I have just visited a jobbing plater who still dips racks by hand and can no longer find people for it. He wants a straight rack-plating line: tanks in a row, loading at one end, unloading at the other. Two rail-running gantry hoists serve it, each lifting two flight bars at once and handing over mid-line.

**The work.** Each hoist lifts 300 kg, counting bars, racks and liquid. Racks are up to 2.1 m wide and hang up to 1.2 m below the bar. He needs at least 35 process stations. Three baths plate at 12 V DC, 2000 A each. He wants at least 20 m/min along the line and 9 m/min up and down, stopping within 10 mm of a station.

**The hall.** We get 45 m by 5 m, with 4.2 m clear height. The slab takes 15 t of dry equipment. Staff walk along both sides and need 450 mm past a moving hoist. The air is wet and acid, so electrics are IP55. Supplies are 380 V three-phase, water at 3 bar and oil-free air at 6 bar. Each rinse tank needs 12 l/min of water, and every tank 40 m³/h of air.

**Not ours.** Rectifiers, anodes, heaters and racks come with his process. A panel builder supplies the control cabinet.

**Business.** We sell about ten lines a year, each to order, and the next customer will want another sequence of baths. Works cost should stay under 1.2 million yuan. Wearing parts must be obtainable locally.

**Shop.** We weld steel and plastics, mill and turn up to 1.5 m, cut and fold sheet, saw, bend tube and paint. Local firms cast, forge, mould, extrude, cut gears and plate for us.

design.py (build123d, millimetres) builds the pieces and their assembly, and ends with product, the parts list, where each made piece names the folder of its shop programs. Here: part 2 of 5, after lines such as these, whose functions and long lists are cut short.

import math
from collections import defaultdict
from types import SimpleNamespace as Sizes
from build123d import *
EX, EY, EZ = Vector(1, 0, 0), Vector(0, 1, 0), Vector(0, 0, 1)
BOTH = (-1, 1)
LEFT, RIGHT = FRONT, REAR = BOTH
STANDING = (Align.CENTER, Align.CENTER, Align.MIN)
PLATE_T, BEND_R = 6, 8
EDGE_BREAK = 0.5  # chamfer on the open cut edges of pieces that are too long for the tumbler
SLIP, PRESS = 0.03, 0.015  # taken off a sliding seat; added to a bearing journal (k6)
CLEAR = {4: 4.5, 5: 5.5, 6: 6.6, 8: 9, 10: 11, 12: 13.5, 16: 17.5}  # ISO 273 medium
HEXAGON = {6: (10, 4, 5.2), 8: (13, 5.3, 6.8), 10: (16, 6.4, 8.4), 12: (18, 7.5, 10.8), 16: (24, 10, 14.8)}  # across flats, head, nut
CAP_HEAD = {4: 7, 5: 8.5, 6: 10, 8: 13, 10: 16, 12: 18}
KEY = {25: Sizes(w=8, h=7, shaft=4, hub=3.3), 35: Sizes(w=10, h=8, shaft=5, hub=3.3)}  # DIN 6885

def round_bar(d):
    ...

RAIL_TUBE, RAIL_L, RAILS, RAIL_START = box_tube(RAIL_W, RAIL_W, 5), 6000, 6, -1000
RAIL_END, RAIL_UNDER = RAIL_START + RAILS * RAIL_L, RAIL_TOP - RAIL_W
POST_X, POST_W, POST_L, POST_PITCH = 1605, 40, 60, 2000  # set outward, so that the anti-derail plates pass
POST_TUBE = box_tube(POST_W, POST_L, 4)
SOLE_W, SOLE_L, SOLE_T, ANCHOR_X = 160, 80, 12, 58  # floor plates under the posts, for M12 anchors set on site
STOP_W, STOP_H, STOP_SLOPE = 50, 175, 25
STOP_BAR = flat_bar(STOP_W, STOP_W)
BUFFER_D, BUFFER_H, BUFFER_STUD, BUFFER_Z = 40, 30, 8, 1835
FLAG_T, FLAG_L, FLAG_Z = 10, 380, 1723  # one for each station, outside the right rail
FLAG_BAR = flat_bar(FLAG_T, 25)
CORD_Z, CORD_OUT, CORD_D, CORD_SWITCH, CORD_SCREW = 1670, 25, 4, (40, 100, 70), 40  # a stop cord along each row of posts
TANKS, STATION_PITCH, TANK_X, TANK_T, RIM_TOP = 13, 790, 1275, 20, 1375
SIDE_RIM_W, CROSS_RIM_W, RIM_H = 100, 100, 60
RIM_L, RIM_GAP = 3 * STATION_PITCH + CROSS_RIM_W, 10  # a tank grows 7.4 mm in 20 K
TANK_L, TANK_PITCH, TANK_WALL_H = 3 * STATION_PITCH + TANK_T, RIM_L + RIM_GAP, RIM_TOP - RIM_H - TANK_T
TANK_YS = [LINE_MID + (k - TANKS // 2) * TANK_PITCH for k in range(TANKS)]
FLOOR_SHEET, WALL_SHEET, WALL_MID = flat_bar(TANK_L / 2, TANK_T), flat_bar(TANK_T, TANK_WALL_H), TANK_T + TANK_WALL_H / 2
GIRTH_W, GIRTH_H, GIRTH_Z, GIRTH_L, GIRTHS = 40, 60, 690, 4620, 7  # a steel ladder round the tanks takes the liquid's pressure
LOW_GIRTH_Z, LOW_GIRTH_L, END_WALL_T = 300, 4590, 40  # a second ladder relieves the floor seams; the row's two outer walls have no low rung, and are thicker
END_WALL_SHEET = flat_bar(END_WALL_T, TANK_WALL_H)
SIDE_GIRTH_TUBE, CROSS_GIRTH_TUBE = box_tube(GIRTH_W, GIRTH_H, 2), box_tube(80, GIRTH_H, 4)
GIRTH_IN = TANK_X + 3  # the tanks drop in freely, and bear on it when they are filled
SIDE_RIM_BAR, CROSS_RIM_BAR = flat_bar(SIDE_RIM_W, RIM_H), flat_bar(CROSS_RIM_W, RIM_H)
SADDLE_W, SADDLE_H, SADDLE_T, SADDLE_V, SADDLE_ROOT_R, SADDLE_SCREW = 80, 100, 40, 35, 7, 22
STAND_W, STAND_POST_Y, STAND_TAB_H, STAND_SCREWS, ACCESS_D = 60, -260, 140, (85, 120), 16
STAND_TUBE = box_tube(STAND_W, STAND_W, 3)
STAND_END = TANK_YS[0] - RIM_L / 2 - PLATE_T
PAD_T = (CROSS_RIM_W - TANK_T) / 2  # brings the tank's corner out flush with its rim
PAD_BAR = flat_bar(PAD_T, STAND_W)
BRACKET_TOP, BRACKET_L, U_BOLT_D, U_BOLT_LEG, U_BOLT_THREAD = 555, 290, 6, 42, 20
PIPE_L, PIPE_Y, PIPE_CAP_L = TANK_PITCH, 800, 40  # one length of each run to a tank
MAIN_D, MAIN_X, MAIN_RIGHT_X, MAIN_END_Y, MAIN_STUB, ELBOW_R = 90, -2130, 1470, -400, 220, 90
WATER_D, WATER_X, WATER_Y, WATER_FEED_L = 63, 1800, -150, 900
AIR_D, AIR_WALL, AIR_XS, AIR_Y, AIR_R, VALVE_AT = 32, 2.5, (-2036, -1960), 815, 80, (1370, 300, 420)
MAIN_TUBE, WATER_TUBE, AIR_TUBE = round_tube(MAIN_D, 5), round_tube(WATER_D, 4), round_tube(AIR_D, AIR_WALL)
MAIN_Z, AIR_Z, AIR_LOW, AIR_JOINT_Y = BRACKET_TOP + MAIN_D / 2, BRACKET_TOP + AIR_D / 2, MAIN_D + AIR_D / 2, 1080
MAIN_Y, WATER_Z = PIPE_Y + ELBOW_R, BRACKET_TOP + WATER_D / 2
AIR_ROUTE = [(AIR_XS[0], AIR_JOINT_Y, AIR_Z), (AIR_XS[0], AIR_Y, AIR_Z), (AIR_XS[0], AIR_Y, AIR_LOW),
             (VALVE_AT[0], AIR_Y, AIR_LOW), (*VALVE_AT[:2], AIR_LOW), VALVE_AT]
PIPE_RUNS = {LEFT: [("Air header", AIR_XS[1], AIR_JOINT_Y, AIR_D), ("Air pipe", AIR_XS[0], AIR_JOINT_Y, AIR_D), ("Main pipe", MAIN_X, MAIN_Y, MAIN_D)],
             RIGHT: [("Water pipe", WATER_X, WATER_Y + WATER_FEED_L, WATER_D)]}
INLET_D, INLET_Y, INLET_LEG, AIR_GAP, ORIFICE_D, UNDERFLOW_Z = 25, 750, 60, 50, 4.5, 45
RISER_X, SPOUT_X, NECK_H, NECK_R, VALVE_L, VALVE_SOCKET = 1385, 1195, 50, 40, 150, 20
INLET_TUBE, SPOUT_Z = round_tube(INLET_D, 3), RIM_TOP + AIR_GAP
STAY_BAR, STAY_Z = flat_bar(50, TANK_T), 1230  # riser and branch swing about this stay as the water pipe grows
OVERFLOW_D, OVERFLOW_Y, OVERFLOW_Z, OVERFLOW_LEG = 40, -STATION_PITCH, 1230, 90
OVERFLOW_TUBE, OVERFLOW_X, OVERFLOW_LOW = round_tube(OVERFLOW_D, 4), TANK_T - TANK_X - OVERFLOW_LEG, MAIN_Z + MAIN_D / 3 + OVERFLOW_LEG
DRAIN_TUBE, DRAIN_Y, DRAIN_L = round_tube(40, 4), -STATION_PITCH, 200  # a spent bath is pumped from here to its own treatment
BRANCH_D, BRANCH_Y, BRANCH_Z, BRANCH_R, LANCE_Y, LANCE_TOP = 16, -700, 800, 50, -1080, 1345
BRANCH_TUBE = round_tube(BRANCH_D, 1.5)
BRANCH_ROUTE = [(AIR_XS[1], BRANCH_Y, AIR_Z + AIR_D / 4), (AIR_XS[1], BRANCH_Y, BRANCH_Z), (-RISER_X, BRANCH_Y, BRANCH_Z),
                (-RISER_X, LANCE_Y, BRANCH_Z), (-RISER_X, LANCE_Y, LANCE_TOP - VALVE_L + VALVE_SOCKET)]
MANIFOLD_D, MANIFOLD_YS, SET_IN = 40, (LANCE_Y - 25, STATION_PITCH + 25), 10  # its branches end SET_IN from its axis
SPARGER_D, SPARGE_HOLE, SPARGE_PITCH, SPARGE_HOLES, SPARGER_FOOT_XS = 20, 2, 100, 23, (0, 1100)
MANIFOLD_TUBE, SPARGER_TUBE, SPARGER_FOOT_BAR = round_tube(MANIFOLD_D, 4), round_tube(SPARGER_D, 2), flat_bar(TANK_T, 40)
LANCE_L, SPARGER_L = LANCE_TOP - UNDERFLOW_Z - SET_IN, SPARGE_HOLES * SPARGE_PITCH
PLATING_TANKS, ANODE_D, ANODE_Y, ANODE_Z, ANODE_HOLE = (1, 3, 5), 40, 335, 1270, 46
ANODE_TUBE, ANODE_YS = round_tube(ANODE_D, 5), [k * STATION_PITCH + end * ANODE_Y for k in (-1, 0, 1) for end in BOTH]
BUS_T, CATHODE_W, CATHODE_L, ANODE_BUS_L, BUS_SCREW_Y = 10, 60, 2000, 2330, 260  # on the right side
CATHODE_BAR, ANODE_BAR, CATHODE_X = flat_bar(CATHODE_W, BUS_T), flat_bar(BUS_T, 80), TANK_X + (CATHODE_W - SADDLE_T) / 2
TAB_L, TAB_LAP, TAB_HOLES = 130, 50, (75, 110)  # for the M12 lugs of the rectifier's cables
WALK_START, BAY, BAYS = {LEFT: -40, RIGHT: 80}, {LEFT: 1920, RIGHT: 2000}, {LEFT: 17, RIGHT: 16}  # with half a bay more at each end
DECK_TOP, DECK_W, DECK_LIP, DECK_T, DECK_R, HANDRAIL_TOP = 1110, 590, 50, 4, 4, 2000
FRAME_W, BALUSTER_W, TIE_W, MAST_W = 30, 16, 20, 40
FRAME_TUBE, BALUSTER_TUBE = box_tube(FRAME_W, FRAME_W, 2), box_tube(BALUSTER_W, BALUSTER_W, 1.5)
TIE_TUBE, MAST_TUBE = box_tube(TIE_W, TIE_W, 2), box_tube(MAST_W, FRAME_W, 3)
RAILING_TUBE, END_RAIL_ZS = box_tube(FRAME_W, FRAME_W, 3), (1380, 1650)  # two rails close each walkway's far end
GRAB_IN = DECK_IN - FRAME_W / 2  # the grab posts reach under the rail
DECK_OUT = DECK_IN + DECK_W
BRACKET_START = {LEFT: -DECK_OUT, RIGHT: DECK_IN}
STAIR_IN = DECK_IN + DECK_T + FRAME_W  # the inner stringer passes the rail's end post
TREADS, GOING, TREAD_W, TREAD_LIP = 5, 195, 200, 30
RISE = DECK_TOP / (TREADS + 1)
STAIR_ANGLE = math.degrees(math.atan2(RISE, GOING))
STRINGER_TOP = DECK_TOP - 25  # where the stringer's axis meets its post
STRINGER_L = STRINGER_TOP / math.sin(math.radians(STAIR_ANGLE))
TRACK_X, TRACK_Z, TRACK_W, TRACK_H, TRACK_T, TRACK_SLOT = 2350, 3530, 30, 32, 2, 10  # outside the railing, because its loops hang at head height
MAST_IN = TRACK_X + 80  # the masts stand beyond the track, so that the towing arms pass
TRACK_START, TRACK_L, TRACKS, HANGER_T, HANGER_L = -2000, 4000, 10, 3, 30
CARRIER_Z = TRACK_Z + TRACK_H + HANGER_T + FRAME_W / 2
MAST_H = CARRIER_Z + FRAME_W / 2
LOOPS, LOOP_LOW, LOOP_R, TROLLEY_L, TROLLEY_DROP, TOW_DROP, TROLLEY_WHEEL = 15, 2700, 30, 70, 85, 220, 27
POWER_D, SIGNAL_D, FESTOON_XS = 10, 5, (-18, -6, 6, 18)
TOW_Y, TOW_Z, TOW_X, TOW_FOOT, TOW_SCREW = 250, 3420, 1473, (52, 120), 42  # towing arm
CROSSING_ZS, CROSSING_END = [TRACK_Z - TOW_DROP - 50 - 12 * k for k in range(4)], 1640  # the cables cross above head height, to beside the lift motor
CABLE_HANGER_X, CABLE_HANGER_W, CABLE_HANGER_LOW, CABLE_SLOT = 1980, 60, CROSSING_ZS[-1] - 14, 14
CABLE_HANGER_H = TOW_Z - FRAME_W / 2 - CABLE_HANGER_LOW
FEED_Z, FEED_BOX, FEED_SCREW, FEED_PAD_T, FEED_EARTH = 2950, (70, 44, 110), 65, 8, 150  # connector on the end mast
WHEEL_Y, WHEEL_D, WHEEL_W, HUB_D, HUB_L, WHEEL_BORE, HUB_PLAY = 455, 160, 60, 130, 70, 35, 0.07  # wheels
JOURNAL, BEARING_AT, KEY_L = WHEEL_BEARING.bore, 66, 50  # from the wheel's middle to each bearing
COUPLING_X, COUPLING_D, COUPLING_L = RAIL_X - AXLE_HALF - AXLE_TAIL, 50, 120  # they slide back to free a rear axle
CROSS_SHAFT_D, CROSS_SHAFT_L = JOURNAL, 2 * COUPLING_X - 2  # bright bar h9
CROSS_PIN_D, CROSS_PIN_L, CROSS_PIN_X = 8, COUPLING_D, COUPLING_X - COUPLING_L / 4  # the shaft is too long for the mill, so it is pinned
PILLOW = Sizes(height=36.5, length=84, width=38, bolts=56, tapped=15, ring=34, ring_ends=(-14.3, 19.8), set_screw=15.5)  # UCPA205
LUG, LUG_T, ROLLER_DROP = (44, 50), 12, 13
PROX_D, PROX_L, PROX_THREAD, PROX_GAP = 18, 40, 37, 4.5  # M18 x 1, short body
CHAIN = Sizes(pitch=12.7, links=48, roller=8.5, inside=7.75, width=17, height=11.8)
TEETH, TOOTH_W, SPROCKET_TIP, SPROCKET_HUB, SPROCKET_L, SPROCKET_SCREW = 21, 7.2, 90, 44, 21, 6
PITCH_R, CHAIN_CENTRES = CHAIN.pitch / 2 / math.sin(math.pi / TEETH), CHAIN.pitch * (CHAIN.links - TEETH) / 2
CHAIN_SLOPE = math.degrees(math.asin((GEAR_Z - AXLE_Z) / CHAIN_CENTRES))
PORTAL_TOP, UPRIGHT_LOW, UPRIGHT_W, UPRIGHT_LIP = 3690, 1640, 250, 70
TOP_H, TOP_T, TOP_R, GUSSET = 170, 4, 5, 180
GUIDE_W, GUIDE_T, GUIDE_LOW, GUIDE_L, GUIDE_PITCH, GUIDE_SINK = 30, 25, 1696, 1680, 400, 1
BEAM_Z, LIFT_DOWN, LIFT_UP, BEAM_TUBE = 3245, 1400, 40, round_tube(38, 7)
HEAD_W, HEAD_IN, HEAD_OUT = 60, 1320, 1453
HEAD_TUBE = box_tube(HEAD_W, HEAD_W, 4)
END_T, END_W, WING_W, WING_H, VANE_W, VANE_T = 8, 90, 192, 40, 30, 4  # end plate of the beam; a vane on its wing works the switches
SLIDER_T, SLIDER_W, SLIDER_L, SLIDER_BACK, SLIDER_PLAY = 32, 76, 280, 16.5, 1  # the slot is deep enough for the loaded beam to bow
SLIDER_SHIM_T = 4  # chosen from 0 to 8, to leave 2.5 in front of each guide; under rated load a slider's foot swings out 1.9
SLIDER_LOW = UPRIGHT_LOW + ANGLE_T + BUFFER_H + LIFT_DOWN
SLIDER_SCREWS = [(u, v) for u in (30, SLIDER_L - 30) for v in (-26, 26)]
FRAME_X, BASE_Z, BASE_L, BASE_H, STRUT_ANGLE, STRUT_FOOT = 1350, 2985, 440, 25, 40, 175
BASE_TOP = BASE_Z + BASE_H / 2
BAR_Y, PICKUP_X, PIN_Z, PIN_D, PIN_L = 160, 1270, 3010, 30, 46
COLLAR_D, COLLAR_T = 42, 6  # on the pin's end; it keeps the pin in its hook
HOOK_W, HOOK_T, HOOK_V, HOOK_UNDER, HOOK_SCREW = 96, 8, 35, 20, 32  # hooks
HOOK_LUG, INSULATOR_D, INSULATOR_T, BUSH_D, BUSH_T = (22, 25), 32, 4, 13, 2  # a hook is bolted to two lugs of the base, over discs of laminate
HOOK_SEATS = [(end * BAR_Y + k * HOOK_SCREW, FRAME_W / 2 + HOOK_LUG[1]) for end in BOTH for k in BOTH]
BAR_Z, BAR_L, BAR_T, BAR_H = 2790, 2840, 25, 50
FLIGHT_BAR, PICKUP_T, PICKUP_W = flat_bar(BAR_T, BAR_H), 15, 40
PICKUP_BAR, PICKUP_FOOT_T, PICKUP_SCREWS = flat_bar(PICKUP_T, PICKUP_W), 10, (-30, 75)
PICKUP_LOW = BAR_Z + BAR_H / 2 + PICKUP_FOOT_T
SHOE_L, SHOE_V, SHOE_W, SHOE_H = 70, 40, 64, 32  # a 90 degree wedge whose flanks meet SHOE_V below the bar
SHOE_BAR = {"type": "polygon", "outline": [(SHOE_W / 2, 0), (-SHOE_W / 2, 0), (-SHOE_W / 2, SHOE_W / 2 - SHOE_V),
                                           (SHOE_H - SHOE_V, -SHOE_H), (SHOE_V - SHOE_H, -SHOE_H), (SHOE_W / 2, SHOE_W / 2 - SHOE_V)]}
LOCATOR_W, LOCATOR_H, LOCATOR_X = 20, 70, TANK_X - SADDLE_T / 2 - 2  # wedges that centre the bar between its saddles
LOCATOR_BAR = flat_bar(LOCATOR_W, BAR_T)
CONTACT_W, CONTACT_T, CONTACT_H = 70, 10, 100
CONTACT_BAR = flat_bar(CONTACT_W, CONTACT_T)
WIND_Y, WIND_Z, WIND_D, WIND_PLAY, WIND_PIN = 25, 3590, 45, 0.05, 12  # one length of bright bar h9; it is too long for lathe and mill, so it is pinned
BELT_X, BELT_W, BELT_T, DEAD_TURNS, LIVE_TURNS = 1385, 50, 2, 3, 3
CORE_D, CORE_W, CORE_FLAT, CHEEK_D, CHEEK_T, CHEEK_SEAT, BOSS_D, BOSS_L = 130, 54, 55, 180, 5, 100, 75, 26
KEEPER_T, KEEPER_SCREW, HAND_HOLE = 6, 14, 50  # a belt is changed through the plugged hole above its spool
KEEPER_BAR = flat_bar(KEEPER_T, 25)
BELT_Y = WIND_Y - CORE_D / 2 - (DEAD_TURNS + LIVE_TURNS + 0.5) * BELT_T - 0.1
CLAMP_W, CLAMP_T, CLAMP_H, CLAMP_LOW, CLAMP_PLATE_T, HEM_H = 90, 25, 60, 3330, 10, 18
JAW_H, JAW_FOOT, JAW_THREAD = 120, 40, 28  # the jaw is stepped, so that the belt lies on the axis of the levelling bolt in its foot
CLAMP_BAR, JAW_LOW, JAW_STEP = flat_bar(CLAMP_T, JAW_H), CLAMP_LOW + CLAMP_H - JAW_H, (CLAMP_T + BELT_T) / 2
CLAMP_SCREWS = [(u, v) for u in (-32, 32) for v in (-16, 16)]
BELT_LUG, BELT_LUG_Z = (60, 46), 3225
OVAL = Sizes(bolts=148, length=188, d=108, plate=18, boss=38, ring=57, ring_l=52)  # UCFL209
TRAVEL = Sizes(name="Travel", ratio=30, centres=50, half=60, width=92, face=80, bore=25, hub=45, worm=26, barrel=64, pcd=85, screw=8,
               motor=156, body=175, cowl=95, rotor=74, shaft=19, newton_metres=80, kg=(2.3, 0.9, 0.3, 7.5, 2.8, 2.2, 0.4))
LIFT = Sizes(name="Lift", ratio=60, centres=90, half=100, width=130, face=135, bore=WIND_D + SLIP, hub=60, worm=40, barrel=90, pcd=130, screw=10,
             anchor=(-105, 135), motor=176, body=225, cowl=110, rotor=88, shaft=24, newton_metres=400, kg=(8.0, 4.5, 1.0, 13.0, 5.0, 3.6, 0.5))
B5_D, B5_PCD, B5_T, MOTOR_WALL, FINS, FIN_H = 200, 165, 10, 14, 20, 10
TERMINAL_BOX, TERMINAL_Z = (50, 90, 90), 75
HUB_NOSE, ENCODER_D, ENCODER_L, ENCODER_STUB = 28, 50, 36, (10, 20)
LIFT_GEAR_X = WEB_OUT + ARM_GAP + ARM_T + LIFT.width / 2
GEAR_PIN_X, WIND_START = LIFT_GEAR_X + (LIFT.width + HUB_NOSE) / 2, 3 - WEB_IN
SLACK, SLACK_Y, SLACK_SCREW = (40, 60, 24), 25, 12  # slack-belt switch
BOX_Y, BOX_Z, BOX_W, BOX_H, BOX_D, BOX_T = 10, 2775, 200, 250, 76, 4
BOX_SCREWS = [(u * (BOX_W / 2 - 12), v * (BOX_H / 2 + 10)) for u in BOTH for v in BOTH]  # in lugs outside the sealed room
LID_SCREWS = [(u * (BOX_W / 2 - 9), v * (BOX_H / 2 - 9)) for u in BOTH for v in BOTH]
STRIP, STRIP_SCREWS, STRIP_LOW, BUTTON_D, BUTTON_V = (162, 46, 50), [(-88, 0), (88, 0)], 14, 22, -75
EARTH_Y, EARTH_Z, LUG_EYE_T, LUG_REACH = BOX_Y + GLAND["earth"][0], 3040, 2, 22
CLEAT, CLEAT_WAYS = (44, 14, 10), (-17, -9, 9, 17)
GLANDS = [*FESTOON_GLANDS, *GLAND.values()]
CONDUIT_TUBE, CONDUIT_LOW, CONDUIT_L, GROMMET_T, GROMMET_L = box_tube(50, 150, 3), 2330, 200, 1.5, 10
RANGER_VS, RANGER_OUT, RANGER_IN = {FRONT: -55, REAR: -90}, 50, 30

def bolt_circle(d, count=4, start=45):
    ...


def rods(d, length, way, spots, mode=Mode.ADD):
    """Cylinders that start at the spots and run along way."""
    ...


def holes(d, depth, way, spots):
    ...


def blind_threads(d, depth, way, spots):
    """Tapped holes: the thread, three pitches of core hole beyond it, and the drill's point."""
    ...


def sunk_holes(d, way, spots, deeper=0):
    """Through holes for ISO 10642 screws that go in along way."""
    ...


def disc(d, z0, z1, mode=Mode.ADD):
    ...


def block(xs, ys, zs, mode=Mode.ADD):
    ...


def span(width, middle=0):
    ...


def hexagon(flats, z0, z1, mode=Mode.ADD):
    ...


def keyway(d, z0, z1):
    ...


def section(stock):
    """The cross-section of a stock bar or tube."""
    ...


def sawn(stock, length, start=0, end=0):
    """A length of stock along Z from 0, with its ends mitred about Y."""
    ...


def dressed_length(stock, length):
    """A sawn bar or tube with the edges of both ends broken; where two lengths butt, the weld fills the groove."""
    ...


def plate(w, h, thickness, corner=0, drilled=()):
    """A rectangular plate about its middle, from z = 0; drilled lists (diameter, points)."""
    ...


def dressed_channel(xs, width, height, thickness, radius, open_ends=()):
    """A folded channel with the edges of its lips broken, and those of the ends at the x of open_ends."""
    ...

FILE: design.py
def make_spool_cheek():
    with BuildPart() as piece:
        disc(CHEEK_D, 0, CHEEK_T)
        disc(CHEEK_SEAT, 0, CHEEK_T, Mode.SUBTRACT)
    return piece.part


def make_belt_keeper():
    with BuildPart() as piece:
        add(sawn(KEEPER_BAR, BELT_W))
        sunk_holes(6, EX, [(-KEEPER_T / 2, 0, BELT_W / 2 + k * KEEPER_SCREW) for k in BOTH])
    return piece.part


def make_tow_foot():
    return plate(*TOW_FOOT, PLATE_T, 4, [(CLEAR[6], [(0, k * TOW_SCREW) for k in BOTH])])


def make_tow_stub():
    return sawn(FRAME_TUBE, TOW_Y - UPRIGHT_W / 2 - PLATE_T, end=-45)


def make_tow_arm():
    return sawn(FRAME_TUBE, TRACK_X + 50 - TOW_X, start=-45)


def make_cable_hanger():
    """Hangs under the towing arm; the festoon's cables pass through its slot."""
    middle = (CROSSING_ZS[0] + CROSSING_ZS[-1]) / 2 - CABLE_HANGER_LOW - CABLE_HANGER_H / 2
    with BuildPart() as piece:
        add(plate(CABLE_HANGER_W, CABLE_HANGER_H, PLATE_T, 4))
        with BuildSketch(), Locations((LOOP_R / 2, middle)):
            RectangleRounded(CABLE_SLOT, CROSSING_ZS[0] - CROSSING_ZS[-1] + CABLE_SLOT, 6)
        extrude(amount=PLATE_T, mode=Mode.SUBTRACT)
    return piece.part


# ================================================================ made pieces: lift beam and flight bar
def make_lift_beam():
    return sawn(BEAM_TUBE, 2 * (HEAD_IN - PLATE_T))


def make_beam_head():
    return sawn(HEAD_TUBE, HEAD_OUT - HEAD_IN)


def make_head_cap():
    return plate(HEAD_W, HEAD_W, PLATE_T, HEAD_TUBE["r"], [(12, [(0, 0)])])  # the hole vents the tubes for welding


def make_slider_plate():
    """X runs up from the slider's foot."""
    with BuildPart() as piece:
        with BuildSketch() as outline:
            Rectangle(SLIDER_L, END_W, align=(Align.MIN, Align.CENTER))
            with Locations((BEAM_Z - SLIDER_LOW, 0)):
                Rectangle(WING_H, WING_W)
            fillet(outline.vertices(), 4)
        extrude(amount=END_T)
        holes(CLEAR[8], END_T, EZ, [(u, v, 0) for u, v in [*SLIDER_SCREWS, (BEAM_Z - SLIDER_LOW, 0)]])  # screws and a vent
    return piece.part


def make_switch_vane():
    return plate(VANE_W, WING_H, VANE_T, 2)


def make_slider():
    with BuildPart() as piece:
        block((0, SLIDER_L), span(SLIDER_W), (0, SLIDER_T))
        block((0, SLIDER_L), span(GUIDE_W + SLIDER_PLAY), (SLIDER_BACK, SLIDER_T), Mode.SUBTRACT)
        holes(8, SLIDER_T, EZ, [(u, v, 0) for u, v in SLIDER_SCREWS])
    return piece.part


def make_slider_shim():
    return plate(SLIDER_L, SLIDER_W, SLIDER_SHIM_T, 2, [(CLEAR[8], [(u - SLIDER_L / 2, v) for u, v in SLIDER_SCREWS])])


def make_hanger_post():
    return sawn(FRAME_TUBE, BEAM_Z - HEAD_W / 2 - BASE_TOP)


def make_hanger_strut():
    return sawn(FRAME_TUBE, (STRUT_FOOT - FRAME_W / 2) / math.sin(math.radians(STRUT_ANGLE)), -STRUT_ANGLE, 90 - STRUT_ANGLE)


def hanger_outline():
    with BuildSketch() as outline:
        Rectangle(BASE_L, FRAME_W)
        with Locations(*HOOK_SEATS):
            Rectangle(*HOOK_LUG, align=(Align.CENTER, Align.MAX))
    return outline.face()


def make_hanger_base():
    """Lies along X, with the lugs for its hooks on +Y."""
    with BuildPart() as piece:
        extrude(hanger_outline(), BASE_H, dir=EZ)
        chamfer(piece.edges().filter_by(Plane.XY), EDGE_BREAK)
        blind_threads(10, 24, -EY, [(x, y, BASE_H / 2) for x, y in HOOK_SEATS])
    return piece.part


def make_hook():
    """A 90 degree V for the pick-up pin, about the line of its screws."""
    root = PIN_Z - BASE_Z - PIN_D / 2 * math.sqrt(2)
    top = root + HOOK_V
    with BuildPart() as piece:
        with BuildSketch() as outline:
            Polygon((-HOOK_W / 2, -HOOK_UNDER), (HOOK_W / 2, -HOOK_UNDER), (HOOK_W / 2, top), (HOOK_V, top), (0, root),
                    (-HOOK_V, top), (-HOOK_W / 2, top), align=None)
            fillet(outline.vertices(), 4)
        extrude(amount=HOOK_T)
        holes(BUSH_D, HOOK_T, EZ, [(k * HOOK_SCREW, 0, 0) for k in BOTH])
    return piece.part


def make_hook_insulator():
    return ring(INSULATOR_D, CLEAR[10], INSULATOR_T)


def make_belt_lug():
    return plate(*BELT_LUG, LUG_T, drilled=[(CLEAR[12], [(0, BELT_Y + (HEAD_W + BELT_LUG[1]) / 2)])])


def make_belt_clamp():
    with BuildPart() as piece:
        add(sawn(CLAMP_BAR, CLAMP_W))
        block((CLAMP_T / 2 - JAW_STEP, CLAMP_T), (JAW_FOOT - JAW_H / 2, JAW_H), (0, CLAMP_W), Mode.SUBTRACT)
        holes(8, CLAMP_T, EX, [(-CLAMP_T / 2, (JAW_H - CLAMP_H) / 2 + v, CLAMP_W / 2 + u) for u, v in CLAMP_SCREWS])
        blind_threads(12, JAW_THREAD, EY, [(0, -JAW_H / 2, CLAMP_W / 2)])  # for the levelling bolt
    return piece.part


def make_clamp_plate():
    return plate(CLAMP_W, CLAMP_H, CLAMP_PLATE_T, 4, [(CLEAR[8], CLAMP_SCREWS)])


def make_flight_bar():
    with BuildPart() as piece:
        add(sawn(FLIGHT_BAR, BAR_L))
        blind_threads(8, 18, -EY, [(0, BAR_H / 2, BAR_L / 2 + side * (PICKUP_X + x)) for side in BOTH for x in PICKUP_SCREWS])
    return piece.part


def make_bar_shoe():
    return sawn(SHOE_BAR, SHOE_L)


def make_bar_locator():
    return sawn(LOCATOR_BAR, LOCATOR_H, end=45)


def make_contact_plate():
    return sawn(CONTACT_BAR, CONTACT_H)


def make_pickup_foot():
    pitch = PICKUP_SCREWS[1] - PICKUP_SCREWS[0]
    return plate(pitch + 30, PICKUP_W, PICKUP_FOOT_T, 4, [(CLEAR[8], [(x, 0) for x in span(pitch)])])


def make_pickup_post():
    return sawn(PICKUP_BAR, PIN_Z + PICKUP_W / 2 - PICKUP_LOW)


def make_pickup_pin():
    return sawn(round_bar(PIN_D), PIN_L)


def make_pin_collar():
    return ring(COLLAR_D, PIN_D + 0.3, COLLAR_T)


# ================================================================ made pieces: runway, tanks and pipes
def make_rail():
    return dressed_length(RAIL_TUBE, RAIL_L)


def make_rail_post():
    """The holes take an eye for the stop cord, or its switch."""
    with BuildPart() as piece:
        add(sawn(POST_TUBE, RAIL_UNDER - SOLE_T))
        holes(6, POST_TUBE["wall"], -EX, [(POST_W / 2, 0, CORD_Z - SOLE_T - drop) for drop in (0, CORD_SCREW)])
    return piece.part


def make_sole_plate():
    return plate(SOLE_W, SOLE_L, SOLE_T, 5, [(CLEAR[12], [(k * ANCHOR_X, 0) for k in (-1, 0, 1)])])  # two anchors and the post's vent


def make_end_stop():
    with BuildPart() as piece:
        add(sawn(STOP_BAR, STOP_H, end=STOP_SLOPE))
        blind_threads(8, 12, -EX, [(STOP_W / 2, 0, BUFFER_Z - RAIL_UNDER)])
    return piece.part


def make_rail_flag():
    return sawn(FLAG_BAR, FLAG_L)


def make_tank_floor():
    return sawn(FLOOR_SHEET, 2 * TANK_X)


def tank_side(*openings):
    """With its holes, each as (diameter, y, z); Y points down."""
    with BuildPart() as piece:
        add(sawn(WALL_SHEET, TANK_L))
        for d, y, z in openings:
            holes(d, TANK_T, EX, [(-TANK_T / 2, WALL_MID - z, TANK_L / 2 + y)])
    return piece.part


DRAIN_OPENING = (DRAIN_TUBE["d"], DRAIN_Y, UNDERFLOW_Z)
ANODE_OPENINGS = [(ANODE_HOLE, y, ANODE_Z + (ANODE_HOLE - ANODE_D) / 2) for y in ANODE_YS]  # above the bath, and wide enough for the tank to grow


def make_left_tank_side():
    return tank_side((OVERFLOW_D, OVERFLOW_Y, OVERFLOW_Z))


def make_right_tank_side():
    return tank_side(DRAIN_OPENING)


def make_left_bath_side():
    return tank_side(*ANODE_OPENINGS)


def make_right_bath_side():
    return tank_side(DRAIN_OPENING, *ANODE_OPENINGS, *[(8, y, ANODE_Z) for y in span(2 * BUS_SCREW_Y)])


def make_tank_wall():
    return sawn(WALL_SHEET, 2 * (TANK_X - TANK_T))


def make_end_wall():
    return sawn(END_WALL_SHEET, 2 * (TANK_X - TANK_T))


def make_partition():
    """Two low holes keep the level equal on both sides, and let the tank drain; the air manifold passes the third."""
    middle, low = TANK_X - TANK_T, UNDERFLOW_Z - WALL_MID
    with BuildPart() as piece:
        add(make_tank_wall())
        holes(OVERFLOW_D, TANK_T, EX, [(-TANK_T / 2, low, z) for z in span(TANK_X, middle)])
        holes(MANIFOLD_D, TANK_T, EX, [(-TANK_T / 2, low, middle - SPOUT_X)])
    return piece.part


def make_side_rim():
    return sawn(SIDE_RIM_BAR, RIM_L)


def make_cathode_rim():
    with BuildPart() as piece:
        add(make_side_rim())
        blind_threads(8, 24, EY, [(CATHODE_X - TANK_X, -RIM_H / 2, z) for z in span(2 * BUS_SCREW_Y, RIM_L / 2)])
    return piece.part


def make_cathode_bar():
    """Its screw holes are a size up, because the rim grows more than the bar."""
    with BuildPart() as piece:
        add(dressed_length(CATHODE_BAR, CATHODE_L))
        holes(CLEAR[10], BUS_T, EY, [(0, -BUS_T / 2, z) for z in span(2 * BUS_SCREW_Y, CATHODE_L / 2)])
    return piece.part


def make_anode_bar():
    with BuildPart() as piece:
        add(sawn(ANODE_BAR, ANODE_BUS_L))
        holes(ANODE_D + 0.1, BUS_T, EX, [(-BUS_T / 2, 0, ANODE_BUS_L / 2 + y) for y in ANODE_YS])
        holes(CLEAR[10], BUS_T, EX, [(-BUS_T / 2, 0, z) for z in span(2 * BUS_SCREW_Y, ANODE_BUS_L / 2)])
    return piece.part


def make_anode_rail():
    return sawn(ANODE_TUBE, 2 * (TANK_X + BUS_T))


def make_bus_tab():
    with BuildPart() as piece:
        add(sawn(CATHODE_BAR, TAB_L))
        holes(CLEAR[12], BUS_T, EY, [(0, -BUS_T / 2, z) for z in TAB_HOLES])
    return piece.part


def make_cross_rim():
    return sawn(CROSS_RIM_BAR, 2 * TANK_X - SIDE_RIM_W)


def make_side_girth():
    return dressed_length(SIDE_GIRTH_TUBE, GIRTH_L)


def make_low_side_girth():
    return dressed_length(SIDE_GIRTH_TUBE, LOW_GIRTH_L)


def make_cross_girth():
    return sawn(CROSS_GIRTH_TUBE, 2 * GIRTH_IN)


def make_girth_tie():
    return sawn(FRAME_TUBE, POST_X - POST_W / 2 - GIRTH_IN - GIRTH_W)


def saddle(low):
    with BuildPart() as piece:
        with BuildSketch() as outline:
            Polygon((-SADDLE_W / 2, low), (SADDLE_W / 2, low), (SADDLE_W / 2, SADDLE_H), (SADDLE_V, SADDLE_H), (0, SADDLE_H - SADDLE_V),
                    (-SADDLE_V, SADDLE_H), (-SADDLE_W / 2, SADDLE_H), align=None)
            fillet(outline.vertices().group_by(Axis.Y)[1], SADDLE_ROOT_R)
        extrude(amount=SADDLE_T)
    return piece.part


def make_saddle():
    return saddle(0)


def make_contact_saddle():
    return saddle(BUS_T)


def make_stand_saddle():
    with BuildPart() as piece:
        add(make_saddle())
        blind_threads(8, 24, EY, [(k * SADDLE_SCREW, 0, SADDLE_T / 2) for k in BOTH])
    return piece.part


def make_stand_post():
    return sawn(STAND_TUBE, RIM_TOP - STAND_W / 2 - SOLE_T, end=-45)


def make_stand_beam():
    screws = [end * BAR_Y + k * SADDLE_SCREW - STAND_POST_Y for end in BOTH for k in BOTH]
    with BuildPart() as piece:
        add(sawn(STAND_TUBE, STAND_END - STAND_POST_Y, start=-45))
        holes(CLEAR[8], STAND_TUBE["wall"], -EX, [(STAND_W / 2, 0, z) for z in screws])
        holes(ACCESS_D, STAND_TUBE["wall"], EX, [(-STAND_W / 2, 0, z) for z in screws])  # lets the screws' heads through
    return piece.part


def make_stand_tab():
    """Hangs below the beam's end and is screwed to a pad on the end tank."""
    with BuildPart() as piece:
        block(span(STAND_W), (-STAND_TAB_H, 0), (0, PLATE_T))
        holes(CLEAR[8], PLATE_T, EZ, [(0, -drop, 0) for drop in STAND_SCREWS])
    return piece.part


def make_stand_pad():
    with BuildPart() as piece:
        add(sawn(PAD_BAR, STAND_TAB_H - RIM_H))
        blind_threads(8, 24, EX, [(-PAD_T / 2, 0, STAND_TAB_H - drop) for drop in STAND_SCREWS])
    return piece.part


def pipe_bracket(side):
    with BuildPart() as piece:
        add(sawn(FRAME_TUBE, BRACKET_L))
        legs = [leg - BRACKET_START[side] for _, x, _, d in PIPE_RUNS[side] for leg in span(d + U_BOLT_D, x)]
        holes(CLEAR[U_BOLT_D], FRAME_W, EY, [(0, -FRAME_W / 2, leg) for leg in legs])
    return piece.part


def make_left_pipe_bracket():
    return pipe_bracket(LEFT)


def make_right_pipe_bracket():
    return pipe_bracket(RIGHT)


def branched_pipe(tube, d, point, way):
    """One tank's length of a run. The hole for its branch is marked off from the tank and drilled once the run is fused; Y points down."""
    return pierced_pipe(tube, PIPE_L, [(d, point, way)])


# For each run: its tube, and its branch's diameter, point on the axis and direction.
MAIN_BRANCH = (MAIN_TUBE, OVERFLOW_D, EZ * (TANK_YS[0] + OVERFLOW_Y - MAIN_Y), -EY)
WATER_BRANCH = (WATER_TUBE, INLET_D, EZ * (TANK_YS[0] + INLET_Y - WATER_Y - WATER_FEED_L), -EX)
AIR_BRANCH = (AIR_TUBE, BRANCH_D, EZ * (TANK_YS[0] + BRANCH_Y - AIR_JOINT_Y), -EY)


def make_main_pipe():
    return branched_pipe(*MAIN_BRANCH)


def make_plain_main_pipe():
    return sawn(MAIN_TUBE, PIPE_L)


def make_main_drop():
    return sawn(MAIN_TUBE, BRACKET_TOP - 2 * ELBOW_R)


def make_main_crossing():
    return sawn(MAIN_TUBE, MAIN_RIGHT_X - MAIN_X - 2 * ELBOW_R)


def make_main_return():
    return sawn(MAIN_TUBE, PIPE_Y - MAIN_END_Y - 2 * ELBOW_R)


def make_main_outlet():
    return sawn(MAIN_TUBE, MAIN_STUB)


def make_water_pipe():
    return branched_pipe(*WATER_BRANCH)


def make_water_feed():
    return sawn(WATER_TUBE, WATER_FEED_L)


def make_inlet_pipe():
    return sawn(INLET_TUBE, WATER_X - WATER_D / 3 - RISER_X - INLET_LEG)


def make_inlet_riser():
    return sawn(INLET_TUBE, SPOUT_Z - VALVE_L - WATER_Z - INLET_LEG)


def make_riser_stay():
    with BuildPart() as piece:
        add(sawn(STAY_BAR, RISER_X - TANK_X + INLET_D))
        holes(INLET_D + 1, TANK_T, EY, [(0, -TANK_T / 2, RISER_X - TANK_X)])
    return piece.part


def make_air_pipe():
    return sawn(AIR_TUBE, PIPE_L)


def make_air_header():
    return branched_pipe(*AIR_BRANCH)


def bent_tube(route, tube, radius):
    """About the route's first point."""
    corners = [Vector(point) - Vector(route[0]) for point in route]
    with BuildPart() as piece:
        with BuildLine() as path:
            FilletPolyline(*corners, radius=radius)
        sweep(Plane((0, 0, 0), z_dir=corners[1]) * section(tube), path.wire())
    return piece.part


def make_air_riser():
    """From its joint with the straight run: down, across the end tank and up to the valve."""
    return bent_tube(AIR_ROUTE, AIR_TUBE, AIR_R)


def make_air_branch():
    return bent_tube(BRANCH_ROUTE, BRANCH_TUBE, BRANCH_R)


# Holes through one wall of a pipe: diameter, point on the axis, direction.
LANCE_VENT = [(SPARGE_HOLE, EZ * (LANCE_L - 30), EX)]
MANIFOLD_PORTS = [(INLET_D, EZ * (LANCE_Y - MANIFOLD_YS[0]), -EY), *[(SPARGER_D, EZ * (k * STATION_PITCH - MANIFOLD_YS[0]), EX) for k in (-1, 0, 1)]]
SPARGER_JETS = [(SPARGE_HOLE, EZ * (k + 0.5) * SPARGE_PITCH, -EY) for k in range(SPARGE_HOLES)]


def pierced_pipe(tube, length, ports):
    with BuildPart() as piece:
        add(sawn(tube, length))
        for d, point, way in ports:
            holes(d, tube["d"], way, [point])
    return piece.part


def make_air_lance():
    """A vent above the liquid keeps the bath from siphoning into the header."""
    return pierced_pipe(INLET_TUBE, LANCE_L, LANCE_VENT)


def make_air_manifold():
    return pierced_pipe(MANIFOLD_TUBE, MANIFOLD_YS[1] - MANIFOLD_YS[0], MANIFOLD_PORTS)


def make_sparger():
    """Blows downward, so that it clears itself of liquid."""
    return pierced_pipe(SPARGER_TUBE, SPARGER_L, SPARGER_JETS)


def make_sparger_foot():
    return sawn(SPARGER_FOOT_BAR, UNDERFLOW_Z - SPARGER_D / 2 - TANK_T)


def make_overflow_drop():
    return sawn(OVERFLOW_TUBE, OVERFLOW_Z - OVERFLOW_LOW - 2 * OVERFLOW_LEG)


def make_overflow_pipe():
    return sawn(OVERFLOW_TUBE, OVERFLOW_X - MAIN_X - 2 * OVERFLOW_LEG)


# ================================================================ made pieces: walkways, stairs and festoon masts
def deck_plate(length, open_ends=()):
    return dressed_channel((0, length), DECK_W, DECK_LIP, DECK_T, DECK_R, open_ends)


def end_deck(side):
    """Half a bay long, with its free end at x = 0."""
    return deck_plate((BAY[side] + FRAME_W) / 2, open_ends=[0])


def make_left_deck():
    return deck_plate(BAY[LEFT])


def make_right_deck():
    return deck_plate(BAY[RIGHT])


def make_left_end_deck():
    return end_deck(LEFT)


def make_right_end_deck():
    return end_deck(RIGHT)


def make_deck_bearer():
    return sawn(FRAME_TUBE, DECK_W - 2 * DECK_T)


def make_railing_post():
    return sawn(RAILING_TUBE, HANDRAIL_TOP)


def make_stair_leg():
    return sawn(FRAME_TUBE, DECK_TOP - DECK_T - DECK_R - FRAME_W)

def make_grab_post():
    return sawn(RAILING_TUBE, RAIL_UNDER - DECK_TOP)


def make_end_rail():
    return sawn(FRAME_TUBE, DECK_OUT - GRAB_IN - FRAME_W)


def make_left_handrail():
    return sawn(FRAME_TUBE, BAY[LEFT] - FRAME_W)


def make_right_handrail():
    return sawn(FRAME_TUBE, BAY[RIGHT] - FRAME_W)


def make_left_end_handrail():
    return sawn(FRAME_TUBE, BAY[LEFT] / 2 - FRAME_W)


def make_right_end_handrail():
    return sawn(FRAME_TUBE, BAY[RIGHT] / 2 - FRAME_W)


def make_baluster():
    return sawn(BALUSTER_TUBE, HANDRAIL_TOP - FRAME_W - DECK_TOP + DECK_LIP)


def make_stringer():
    return sawn(FRAME_TUBE, STRINGER_L, STAIR_ANGLE - 90, STAIR_ANGLE)


def make_tread():
    ends = span(DECK_OUT - STAIR_IN)
    return dressed_channel(ends, TREAD_W, TREAD_LIP, DECK_T, DECK_R, open_ends=ends)


def make_stair_brace():
    return sawn(FRAME_TUBE, DECK_OUT - STAIR_IN)


def tie_height(step):
    return DECK_TOP - step * RISE - TIE_W / 2 + TIE_TUBE["r"]


def stair_tie(step):
    """Runs level from the post to the underside of the stringer, beside a tread."""
    slope = math.radians(STAIR_ANGLE)
    return sawn(TIE_TUBE, (STRINGER_TOP - tie_height(step)) / math.tan(slope) - FRAME_W / 2 / math.sin(slope), end=STAIR_ANGLE - 90)


def make_first_tie():
    return stair_tie(1)


def make_second_tie():
    return stair_tie(2)


def make_third_tie():
    return stair_tie(3)


def make_fourth_tie():
    return stair_tie(4)


def make_fifth_tie():
    return stair_tie(5)


def make_mast():
    return sawn(MAST_TUBE, MAST_H)


def feed_pad_outline():
    with BuildSketch() as outline:
        RectangleRounded(FRAME_W, 2 * FEED_EARTH + FRAME_W, 3)
    return outline.face()


def make_feed_pad():
    with BuildPart() as piece:
        extrude(feed_pad_outline(), FEED_PAD_T, dir=EZ)
        chamfer(piece.edges().filter_by(Plane.XY), EDGE_BREAK)
        holes(5, FEED_PAD_T, EZ, [(0, k * FEED_SCREW, 0) for k in BOTH])
        holes(6, FEED_PAD_T, EZ, [(0, -FEED_EARTH, 0)])
    return piece.part


def make_mast_arm():
    return sawn(FRAME_TUBE, MAST_IN - TRACK_X - FRAME_W / 2)


def make_mast_tie():
    return sawn(FRAME_TUBE, MAST_IN - DECK_OUT - FRAME_W)


def make_track_carrier():
    return sawn(FRAME_TUBE, TRACK_L)


# ================================================================ bought pieces
def cap_screw(d, length):
    with BuildPart() as piece:
        disc(d, -length, 0)
        disc(CAP_HEAD[d], 0, d)
        hexagon(0.8 * d, 0.45 * d, d, Mode.SUBTRACT)
    return piece.part


def button_screw(d, length):
    with BuildPart() as piece:
        disc(d, -length, 0)
        Cone(0.95 * d, 0.5 * d, 0.55 * d, align=STANDING)
        hexagon(0.6 * d, 0.2 * d, d, Mode.SUBTRACT)
    return piece.part


def sunk_screw(d, length):
    with BuildPart() as piece:
        disc(d, -length, 0)
        Cone(d / 2, 1.12 * d, 0.62 * d, align=(Align.CENTER, Align.CENTER, Align.MAX))
        hexagon(0.6 * d, -0.4 * d, 0, Mode.SUBTRACT)
    return piece.part


def set_screw(d, length):
    with BuildPart() as piece:
        disc(d, -length, 0)
        hexagon(d / 2, -d / 2, 0, Mode.SUBTRACT)
    return piece.part


def hex_bolt(d, length):
    with BuildPart() as piece:
        disc(d, -length, 0)
        hexagon(HEXAGON[d][0], 0, HEXAGON[d][1])
    return piece.part


def nut(d, flats=None, height=None):
    with BuildPart() as piece:
        hexagon(flats or HEXAGON[d][0], 0, height or HEXAGON[d][2])
        Hole(d / 2)
    return piece.part


def lock_nut(d):
    with BuildPart() as piece:
        add(nut(d))
        disc(1.4 * d, 0, HEXAGON[d][2] + 0.3 * d)
        Hole(d / 2)
    return piece.part


def parallel_key(d, length, square=False):
    with BuildPart() as piece:
        with BuildSketch():
            (Rectangle if square else SlotOverall)(length, KEY[d].w)
        extrude(amount=KEY[d].h)
    return piece.part


def ring(d, bore, height):
    with BuildPart() as piece:
        disc(d, 0, height)
        Hole(bore / 2)
    return piece.part


def inner_ring(bearing):
    return ring(bearing.ring, bearing.bore, bearing.w)


def outer_ring(bearing):
    return ring(bearing.d, bearing.ring + 0.6, bearing.w)


def make_tyre():
    with BuildPart() as piece:
        disc(WHEEL_D, 0, WHEEL_W)
        chamfer(piece.edges().filter_by(GeomType.CIRCLE), 3)
        Hole(HUB_D / 2)
    return piece.part


def make_buffer():
    with BuildPart() as piece:
        disc(BUFFER_D, 0, BUFFER_H)
        fillet(piece.edges().sort_by(Axis.Z)[-1], 4)
        disc(8, -BUFFER_STUD, 0)
    return piece.part


def make_coupling():
    """The cross shaft enters from -Z, the axle from +Z."""
    with BuildPart() as piece:
        Cylinder(COUPLING_D / 2, COUPLING_L)
        chamfer(piece.edges().filter_by(GeomType.CIRCLE), 2)
        Hole((JOURNAL + SLIP) / 2)
        keyway(JOURNAL, *span(COUPLING_L))
        holes(8, COUPLING_D / 2, -EX, [(0, 0, COUPLING_L / 4)])
        holes(CROSS_PIN_D, COUPLING_D, EY, [(0, -COUPLING_D / 2, -COUPLING_L / 4)])
    return piece.part


def make_sprocket():
    """The keyway and the set screw are on +X."""
    with BuildPart() as piece:
        disc(SPROCKET_TIP, SPROCKET_L - TOOTH_W, SPROCKET_L)
        for d, circle in ((CHAIN.roller + 0.2, 2 * PITCH_R), (CHAIN.roller + 2, SPROCKET_TIP)):
            holes(d, SPROCKET_L, EZ, [(u, v, 0) for u, v in bolt_circle(circle, TEETH, -CHAIN_SLOPE)])
        disc(SPROCKET_HUB, 0, SPROCKET_L)
        Hole((JOURNAL + SLIP) / 2)
        keyway(JOURNAL, 0, SPROCKET_L)
        holes(6, SPROCKET_HUB / 2, EX, [(0, 0, SPROCKET_SCREW)])
    return piece.part


def make_chain():
    """About the axle; the gearbox's sprocket lies along +Y."""
    strand = [(PITCH_R, k * CHAIN.pitch) for k in range(math.ceil(CHAIN_CENTRES / CHAIN.pitch))]
    half = strand + bolt_circle(2 * PITCH_R, TEETH, 0)[TEETH // 2 + 1:]
    with BuildPart() as piece:
        with BuildSketch(), Locations((0, CHAIN_CENTRES / 2)):
            SlotCenterToCenter(CHAIN_CENTRES, 2 * PITCH_R + CHAIN.height, rotation=90)
            SlotCenterToCenter(CHAIN_CENTRES, 2 * PITCH_R - CHAIN.height, rotation=90, mode=Mode.SUBTRACT)
        extrude(amount=CHAIN.width / 2, both=True)
        Box(4 * PITCH_R, 4 * CHAIN_CENTRES, CHAIN.inside, mode=Mode.SUBTRACT)
        rods(CHAIN.roller, CHAIN.width, EZ, [(*spot, -CHAIN.width / 2) for u, v in half for spot in ((u, v), (-u, CHAIN_CENTRES - v))])
    return piece.part


def make_pillow_block():
    """The shaft runs along Z, and the tapped base looks along +X."""
    with BuildPart() as piece:
        Cylinder(PILLOW.height - 1, 24)
        block((21, PILLOW.height), span(PILLOW.length), span(PILLOW.width))
        Hole(PILLOW.ring / 2 + 0.05)
        holes(10, PILLOW.tapped, -EX, [(PILLOW.height, y, 0) for y in span(PILLOW.bolts)])
    return piece.part


def make_pillow_insert():
    with BuildPart() as piece:
        disc(PILLOW.ring, *PILLOW.ring_ends)
        Hole((CROSS_SHAFT_D + SLIP) / 2)
        holes(6, PILLOW.ring, -EX, [(0, 0, PILLOW.set_screw)])
    return piece.part


def make_flange_bearing():
    with BuildPart() as piece:
        with BuildSketch():
            Ellipse(OVAL.length / 2, OVAL.d / 2)
        extrude(amount=OVAL.plate)
        disc(OVAL.d - 6, 0, OVAL.boss)
        Hole(OVAL.ring / 2 + 0.05)
        holes(CLEAR[16], OVAL.plate, EZ, [(x, 0, 0) for x in span(OVAL.bolts)])
    return piece.part


def make_flange_insert():
    with BuildPart() as piece:
        disc(OVAL.ring, 3, OVAL.ring_l)
        Hole((WIND_D + SLIP) / 2)
        holes(8, OVAL.ring, -EX, [(0, 0, OVAL.ring_l - 7)])
    return piece.part


def gearbox(gear):
    """The output runs along Z; the worm runs along Y, to the motor's flange."""
    with BuildPart() as piece:
        with BuildSketch():
            RectangleRounded(2 * gear.half, 2 * gear.half, 14)
        extrude(amount=gear.width / 2 - 6, both=True)
        Cylinder(gear.pcd / 2 + 1.5 * gear.screw, gear.width)
        rods(gear.barrel, gear.half + gear.face, EY, [(gear.centres, -gear.half, 0)])
        rods(B5_D, B5_T, -EY, [(gear.centres, gear.face, 0)])
        for k in range(-2, 3):  # cooling grooves
            block((-gear.half, 4 - gear.half), span(1.4 * gear.half), span(7, 14 * k), Mode.SUBTRACT)
        Cylinder(gear.centres - gear.worm / 2 + 5, gear.width / 2 + 0.4, mode=Mode.SUBTRACT)
        Hole(gear.hub / 2 + 0.05)
        holes(gear.worm + 0.1, gear.half + gear.face, EY, [(gear.centres, -gear.half, 0)])
        for k in BOTH:
            holes(gear.screw, 2 * gear.screw, EZ * -k, [(u, v, k * gear.width / 2) for u, v in bolt_circle(gear.pcd)])
    return piece.part


def worm_wheel(gear):
    with BuildPart() as piece:
        Cylinder(gear.centres - gear.worm / 2 - 0.5, gear.width / 2)
        Cylinder(gear.hub / 2, gear.width)
        if gear is LIFT:
            disc(gear.hub, 0, gear.width / 2 + HUB_NOSE)
            holes(WIND_PIN, gear.hub, EX, [(-gear.hub / 2, 0, GEAR_PIN_X - LIFT_GEAR_X)])
        else:
            keyway(gear.bore, *span(gear.width))
        Hole(gear.bore / 2)
    return piece.part


def worm(gear):
    """This and the motor's parts stand on the motor's flange, z = 0."""
    with BuildPart() as piece:
        disc(gear.worm, -gear.face - gear.half, -2)
        disc(gear.shaft, -2 * gear.shaft, 0, Mode.SUBTRACT)
        if gear is TRAVEL:
            rods(*ENCODER_STUB, -EZ, [(0, 0, -gear.face - gear.half)])  # carries the encoder's disc
    return piece.part


def motor(gear):
    top, box = gear.body, TERMINAL_BOX
    with BuildPart() as piece:
        disc(B5_D, 0, B5_T)
        disc(gear.motor - 2 * FIN_H, 0, top)
        with BuildSketch(Plane.XY.offset(3 * B5_T)), PolarLocations(gear.motor / 2 - FIN_H, FINS):
            Rectangle(2 * FIN_H, 3)
        extrude(amount=top - 4 * B5_T)
        with BuildSketch(Plane.XY.offset(B5_T)), Locations(*bolt_circle(B5_PCD)):
            RegularPolygon(HEXAGON[10][0] / 2, 6, major_radius=False)
        extrude(amount=HEXAGON[10][1])
        block((gear.motor / 4, gear.motor / 2 + box[0]), span(box[1]), span(box[2], TERMINAL_Z))
        outlet = [(gear.motor / 2 + box[0] / 2, 0, TERMINAL_Z + box[2] / 2)]
        rods(22, 20, EZ, outlet)
        holes(POWER_D, 20, EZ, outlet)
        disc(gear.rotor + 1, MOTOR_WALL, top - MOTOR_WALL, Mode.SUBTRACT)
        Hole(gear.shaft / 2 + 0.05)
    return piece.part


def rotor(gear):
    """Shaft, cage, brake disc and fan."""
    with BuildPart() as piece:
        disc(gear.shaft, -2 * gear.shaft, gear.body + gear.cowl - 10)
        disc(gear.shaft + 8, MOTOR_WALL + 0.2, gear.body - MOTOR_WALL - 0.2)
        disc(gear.rotor, 3 * MOTOR_WALL, gear.body - 3 * MOTOR_WALL)
        disc(gear.rotor + 16, gear.body + 0.2, gear.body + 9.8)
        with BuildSketch(Plane.XY.offset(gear.body + gear.cowl - 32)):
            for angle in (0, 60, 120):
                Rectangle(gear.motor - 24, 3, rotation=angle)
        extrude(amount=20)
        if gear is LIFT:
            disc(ENCODER_STUB[0], gear.body, gear.body + gear.cowl + ENCODER_STUB[1])  # carries the encoder's disc
    return piece.part


def brake(gear):
    with BuildPart() as piece:
        disc(gear.motor - 30, gear.body, gear.body + gear.cowl - 40)
        disc(gear.rotor + 20, gear.body, gear.body + 10, Mode.SUBTRACT)
        disc(gear.shaft + 12, gear.body, gear.body + gear.cowl, Mode.SUBTRACT)
    return piece.part


def fan_cowl(gear):
    low, top = gear.body - B5_T, gear.body + gear.cowl
    with BuildPart() as piece:
        disc(gear.motor, low, top)
        chamfer(piece.edges().sort_by(Axis.Z)[-1], 2)
        disc(gear.motor - 4, low, top - 2, Mode.SUBTRACT)
        holes(16, 2, -EZ, [(u, v, top) for u, v in [(0, 0), *bolt_circle(0.6 * gear.motor, 14)]])
    return piece.part


def make_encoder():
    with BuildPart() as piece:
        disc(ENCODER_D, 0, ENCODER_L)
        disc(TRAVEL.worm + 2, 0, 1, Mode.SUBTRACT)
        disc(10.2, 0, 22, Mode.SUBTRACT)
    return piece.part


def make_proximity_switch():
    """Its sensing face is z = 0."""
    with BuildPart() as piece:
        disc(PROX_D, 0, PROX_THREAD)
        disc(12, 0, PROX_L)
    return piece.part


def make_distance_switch():
    """Its collar bears on z = 0, and its lens looks along +Z."""
    with BuildPart() as piece:
        disc(PROX_D, -RANGER_IN, 18)
        hexagon(24, 0, 5)
        disc(13, 17, 18, Mode.SUBTRACT)
    return piece.part


def make_screw_plug():
    with BuildPart() as piece:
        disc(PROX_D, -8, 0)
        hexagon(22, 0, 4)
    return piece.part


def make_cord_eye():
    """Its shoulder bears on z = 0, and the cord runs along X."""
    with BuildPart() as piece:
        disc(6, -8, CORD_OUT)
        disc(14, 0, 4)
        rods(18, 7, EX, [(-3.5, 0, CORD_OUT)])
        holes(8, 7, EX, [(-3.5, 0, CORD_OUT)])
    return piece.part


def make_cord_switch():
    """Lies on z = 0, about its upper screw, with X down. It has a plunger for the cord at each end, and a reset knob."""
    deep, long, high = CORD_SWITCH
    with BuildPart() as piece:
        block(span(high, CORD_SCREW / 2), span(long), (0, deep))
        rods(12, long + 30, EY, [(0, -long / 2 - 15, CORD_OUT)])
        rods(22, 12, EZ, [(CORD_SCREW / 2, 0, deep)])
        holes(CLEAR[6], deep, EZ, [(x, 0, 0) for x in (0, CORD_SCREW)])
    return piece.part


def make_slack_switch():
    """Hangs under the belt guide. The taut belt holds its roller lever 6 mm in, and 12 mm with the spool run out."""
    roller = BELT_Y + BELT_T / 2 + 8 - SLACK_Y
    with BuildPart() as piece:
        block(span(SLACK[0]), span(SLACK[1]), (-SLACK[2], 0))
        with BuildSketch(Plane.XY.offset(-SLACK[2] / 2)):
            SlotCenterPoint((8, (roller - SLACK[1] / 2) / 2), (0, roller), 6)
        extrude(amount=3, both=True)
        rods(16, 12, EX, [(-6, roller, -SLACK[2] / 2)])
        holes(CLEAR[5], SLACK[2], -EZ, [(k * SLACK_SCREW, 0, 0) for k in BOTH])
    return piece.part


def belt_coil(turns):
    """The turns on the spool, and the end that lies on its flat."""
    with BuildPart() as piece:
        Cylinder(CORE_D / 2 + turns * BELT_T, BELT_W)
        Hole(CORE_D / 2)
        block((-CORE_FLAT - BELT_T, -CORE_FLAT), span(72), span(BELT_W))
        holes(CLEAR[6], BELT_T, -EX, [(-CORE_FLAT, 0, k * KEEPER_SCREW) for k in BOTH])
    return piece.part


def make_belt_tail():
    """The end is folded twice and sewn, so that it cannot creep through its clamp."""
    with BuildPart() as piece:
        Box(BELT_W, BELT_T, WIND_Z - CLAMP_LOW, align=STANDING)
        block(span(BELT_W), span(3 * BELT_T, BELT_T), (-HEM_H, 0))
    return piece.part


def make_insulating_bush():
    with BuildPart() as piece:
        disc(24, 0, BUSH_T)
        disc(BUSH_D - 0.3, 0.5 - HOOK_T, 0)
        Hole(5.15)
    return piece.part


def make_junction_box():
    """Its back is z = 0, and Y points up."""
    with BuildPart() as piece:
        add(plate(BOX_W, BOX_H, BOX_D, 8))
        block(span(BOX_W - 2 * BOX_T), span(BOX_H - 2 * BOX_T), (BOX_T, BOX_D), Mode.SUBTRACT)
        rods(15, BOX_D, EZ, [(u, v, 0) for u, v in LID_SCREWS])
        holes(4, 12, -EZ, [(u, v, BOX_D) for u, v in LID_SCREWS])
        for u, v in BOX_SCREWS:
            block(span(16, u), span(24, v), (0, BOX_T))
        holes(CLEAR[5], BOX_T, EZ, [(u, v, 0) for u, v in BOX_SCREWS])
        rods(12, STRIP_LOW, EZ, [(u, v, 0) for u, v in STRIP_SCREWS])
        holes(4, STRIP_LOW - BOX_T, -EZ, [(u, v, STRIP_LOW) for u, v in STRIP_SCREWS])
        for u, out, end, thread in GLANDS:
            holes(thread, BOX_T, EY * -end, [(u, end * BOX_H / 2, out)])
        for end, v in RANGER_VS.items():
            holes(PROX_D, BOX_T, EX * -end, [(end * BOX_W / 2, v, RANGER_OUT)])
    return piece.part


def make_terminal_strip():
    """Terminals on an EN 60715 rail."""
    with BuildPart() as piece:
        add(plate(BOX_W - 3 * BOX_T, 35, BOX_T, drilled=[(CLEAR[4], STRIP_SCREWS)]))
        Box(*STRIP, align=STANDING)
        with Locations((0, 0, STRIP[2])), GridLocations(10, 26, 16, 2):
            Box(6, 6, 8, mode=Mode.SUBTRACT)
    return piece.part


def make_box_lid():
    return plate(BOX_W, BOX_H, BOX_T, 8, [(CLEAR[4], LID_SCREWS), (BUTTON_D + 0.3, [(0, BUTTON_V)])])


def make_stop_button():
    with BuildPart() as piece:
        disc(40, 14, 26)
        fillet(piece.edges().sort_by(Axis.Z)[-1], 8)
        disc(30, 0, 14)
        disc(BUTTON_D, -40, 0)
    return piece.part


def gland(thread, cable):
    with BuildPart() as piece:
        disc(thread, -8, 0)
        hexagon(thread + 3, 0, 3.5)
        disc(thread - 1, 0, 5.5)
        disc(thread + 5, 5.5, 13 + 0.75 * thread)
        chamfer(piece.edges().sort_by(Axis.Z)[-1], 2.5)
        Hole(cable / 2)
    return piece.part


def make_cable_cleat():
    """Lies on z = 0; the leads run along Y."""
    with BuildPart() as piece:
        add(plate(*CLEAT, 2, [(CLEAR[5], [(0, 0)])]))
        for x in CLEAT_WAYS:
            block(span(SIGNAL_D, x), span(CLEAT[1]), (0, SIGNAL_D), Mode.SUBTRACT)
    return piece.part


def make_earth_lug():
    """The wire leaves along -Y."""
    with BuildPart() as piece:
        add(plate(12, 20, LUG_EYE_T, 5, [(CLEAR[6], [(0, 0)])]))
        rods(SIGNAL_D + 2, LUG_REACH - 7, EY, [(0, -LUG_REACH, 2 * LUG_EYE_T)])
        holes(SIGNAL_D, 10, EY, [(0, -LUG_REACH, 2 * LUG_EYE_T)])
    return piece.part


def make_blanking_plug():
    with BuildPart() as piece:
        disc(HAND_HOLE + 6, 0, 1.5)
        disc(HAND_HOLE, -TOP_T, 0)
        with Locations((0, 0, -TOP_T - 2)):  # the barb that snaps under the plate
            Cone(HAND_HOLE / 2 - 0.3, HAND_HOLE / 2 + 0.6, 2, align=STANDING)
        disc(HAND_HOLE - 2.4, -2 * TOP_T, 0, Mode.SUBTRACT)
    return piece.part


def make_tube_plug():
    tube = Sizes(**RAILING_TUBE)
    with BuildPart() as piece:
        add(plate(tube.w, tube.h, 3, tube.r))
        with BuildSketch():
            RectangleRounded(tube.w - 2 * tube.wall, tube.h - 2 * tube.wall, tube.r - tube.wall)
        extrude(amount=-15)
    return piece.part


def make_anode_plug():
    with BuildPart() as piece:
        disc(ANODE_D, 0, 3)
        disc(ANODE_D - 2 * ANODE_TUBE["wall"] + 0.08, -15, 0)
    return piece.part


def make_conduit_grommet():
    """Lines the conduit's mouth, which is z = 0."""
    tube = Sizes(**CONDUIT_TUBE)
    with BuildPart() as piece:
        for inset, z0, z1, mode in ((0, 0, GROMMET_T, Mode.ADD), (tube.wall, -GROMMET_L, 0, Mode.ADD),
                                    (tube.wall + GROMMET_T, -GROMMET_L, GROMMET_T, Mode.SUBTRACT)):
            with BuildSketch(Plane.XY.offset(z0)):
                RectangleRounded(tube.w - 2 * inset, tube.h - 2 * inset, tube.r - inset)
            extrude(amount=z1 - z0, mode=mode)
    return piece.part


def make_feed_connector():
    """Its foot is x = 0; the cables enter from above."""
    with BuildPart() as piece:
        block((-FEED_BOX[0], 0), span(FEED_BOX[1]), span(FEED_BOX[2]))
        block((-BOX_T, 0), span(FRAME_W), span(2 * FEED_SCREW + 16))
        holes(CLEAR[5], BOX_T, -EX, [(0, 0, k * FEED_SCREW) for k in BOTH])
        holes(POWER_D, 20, -EZ, [(x - FEED_BOX[0] / 2, 0, FEED_BOX[2] / 2) for x in FESTOON_XS])
    return piece.part


def make_festoon_track():
    with BuildPart() as piece:
        block(span(TRACK_W), (0, TRACK_L), (0, TRACK_H))
        block(span(TRACK_W - 2 * TRACK_T), (0, TRACK_L), (TRACK_T, TRACK_H - TRACK_T), Mode.SUBTRACT)
        block(span(TRACK_SLOT), (0, TRACK_L), (0, TRACK_T), Mode.SUBTRACT)
    return piece.part


def make_track_hanger():
    """Clamps round the carrier tube and the track below it."""
    carrier = span(FRAME_W, CARRIER_Z - TRACK_Z)
    with BuildPart() as piece:
        block(span(TRACK_W + 2 * HANGER_T), span(HANGER_L), (-HANGER_T, carrier[1] + HANGER_T))
        block(span(FRAME_W), span(HANGER_L), carrier, Mode.SUBTRACT)
        block(span(TRACK_W), span(HANGER_L), (0, TRACK_H), Mode.SUBTRACT)
        block(span(TRACK_SLOT + 6), span(HANGER_L), (-HANGER_T, 0), Mode.SUBTRACT)
        hexagon(13, carrier[1] + HANGER_T, carrier[1] + HANGER_T + 6)
    return piece.part
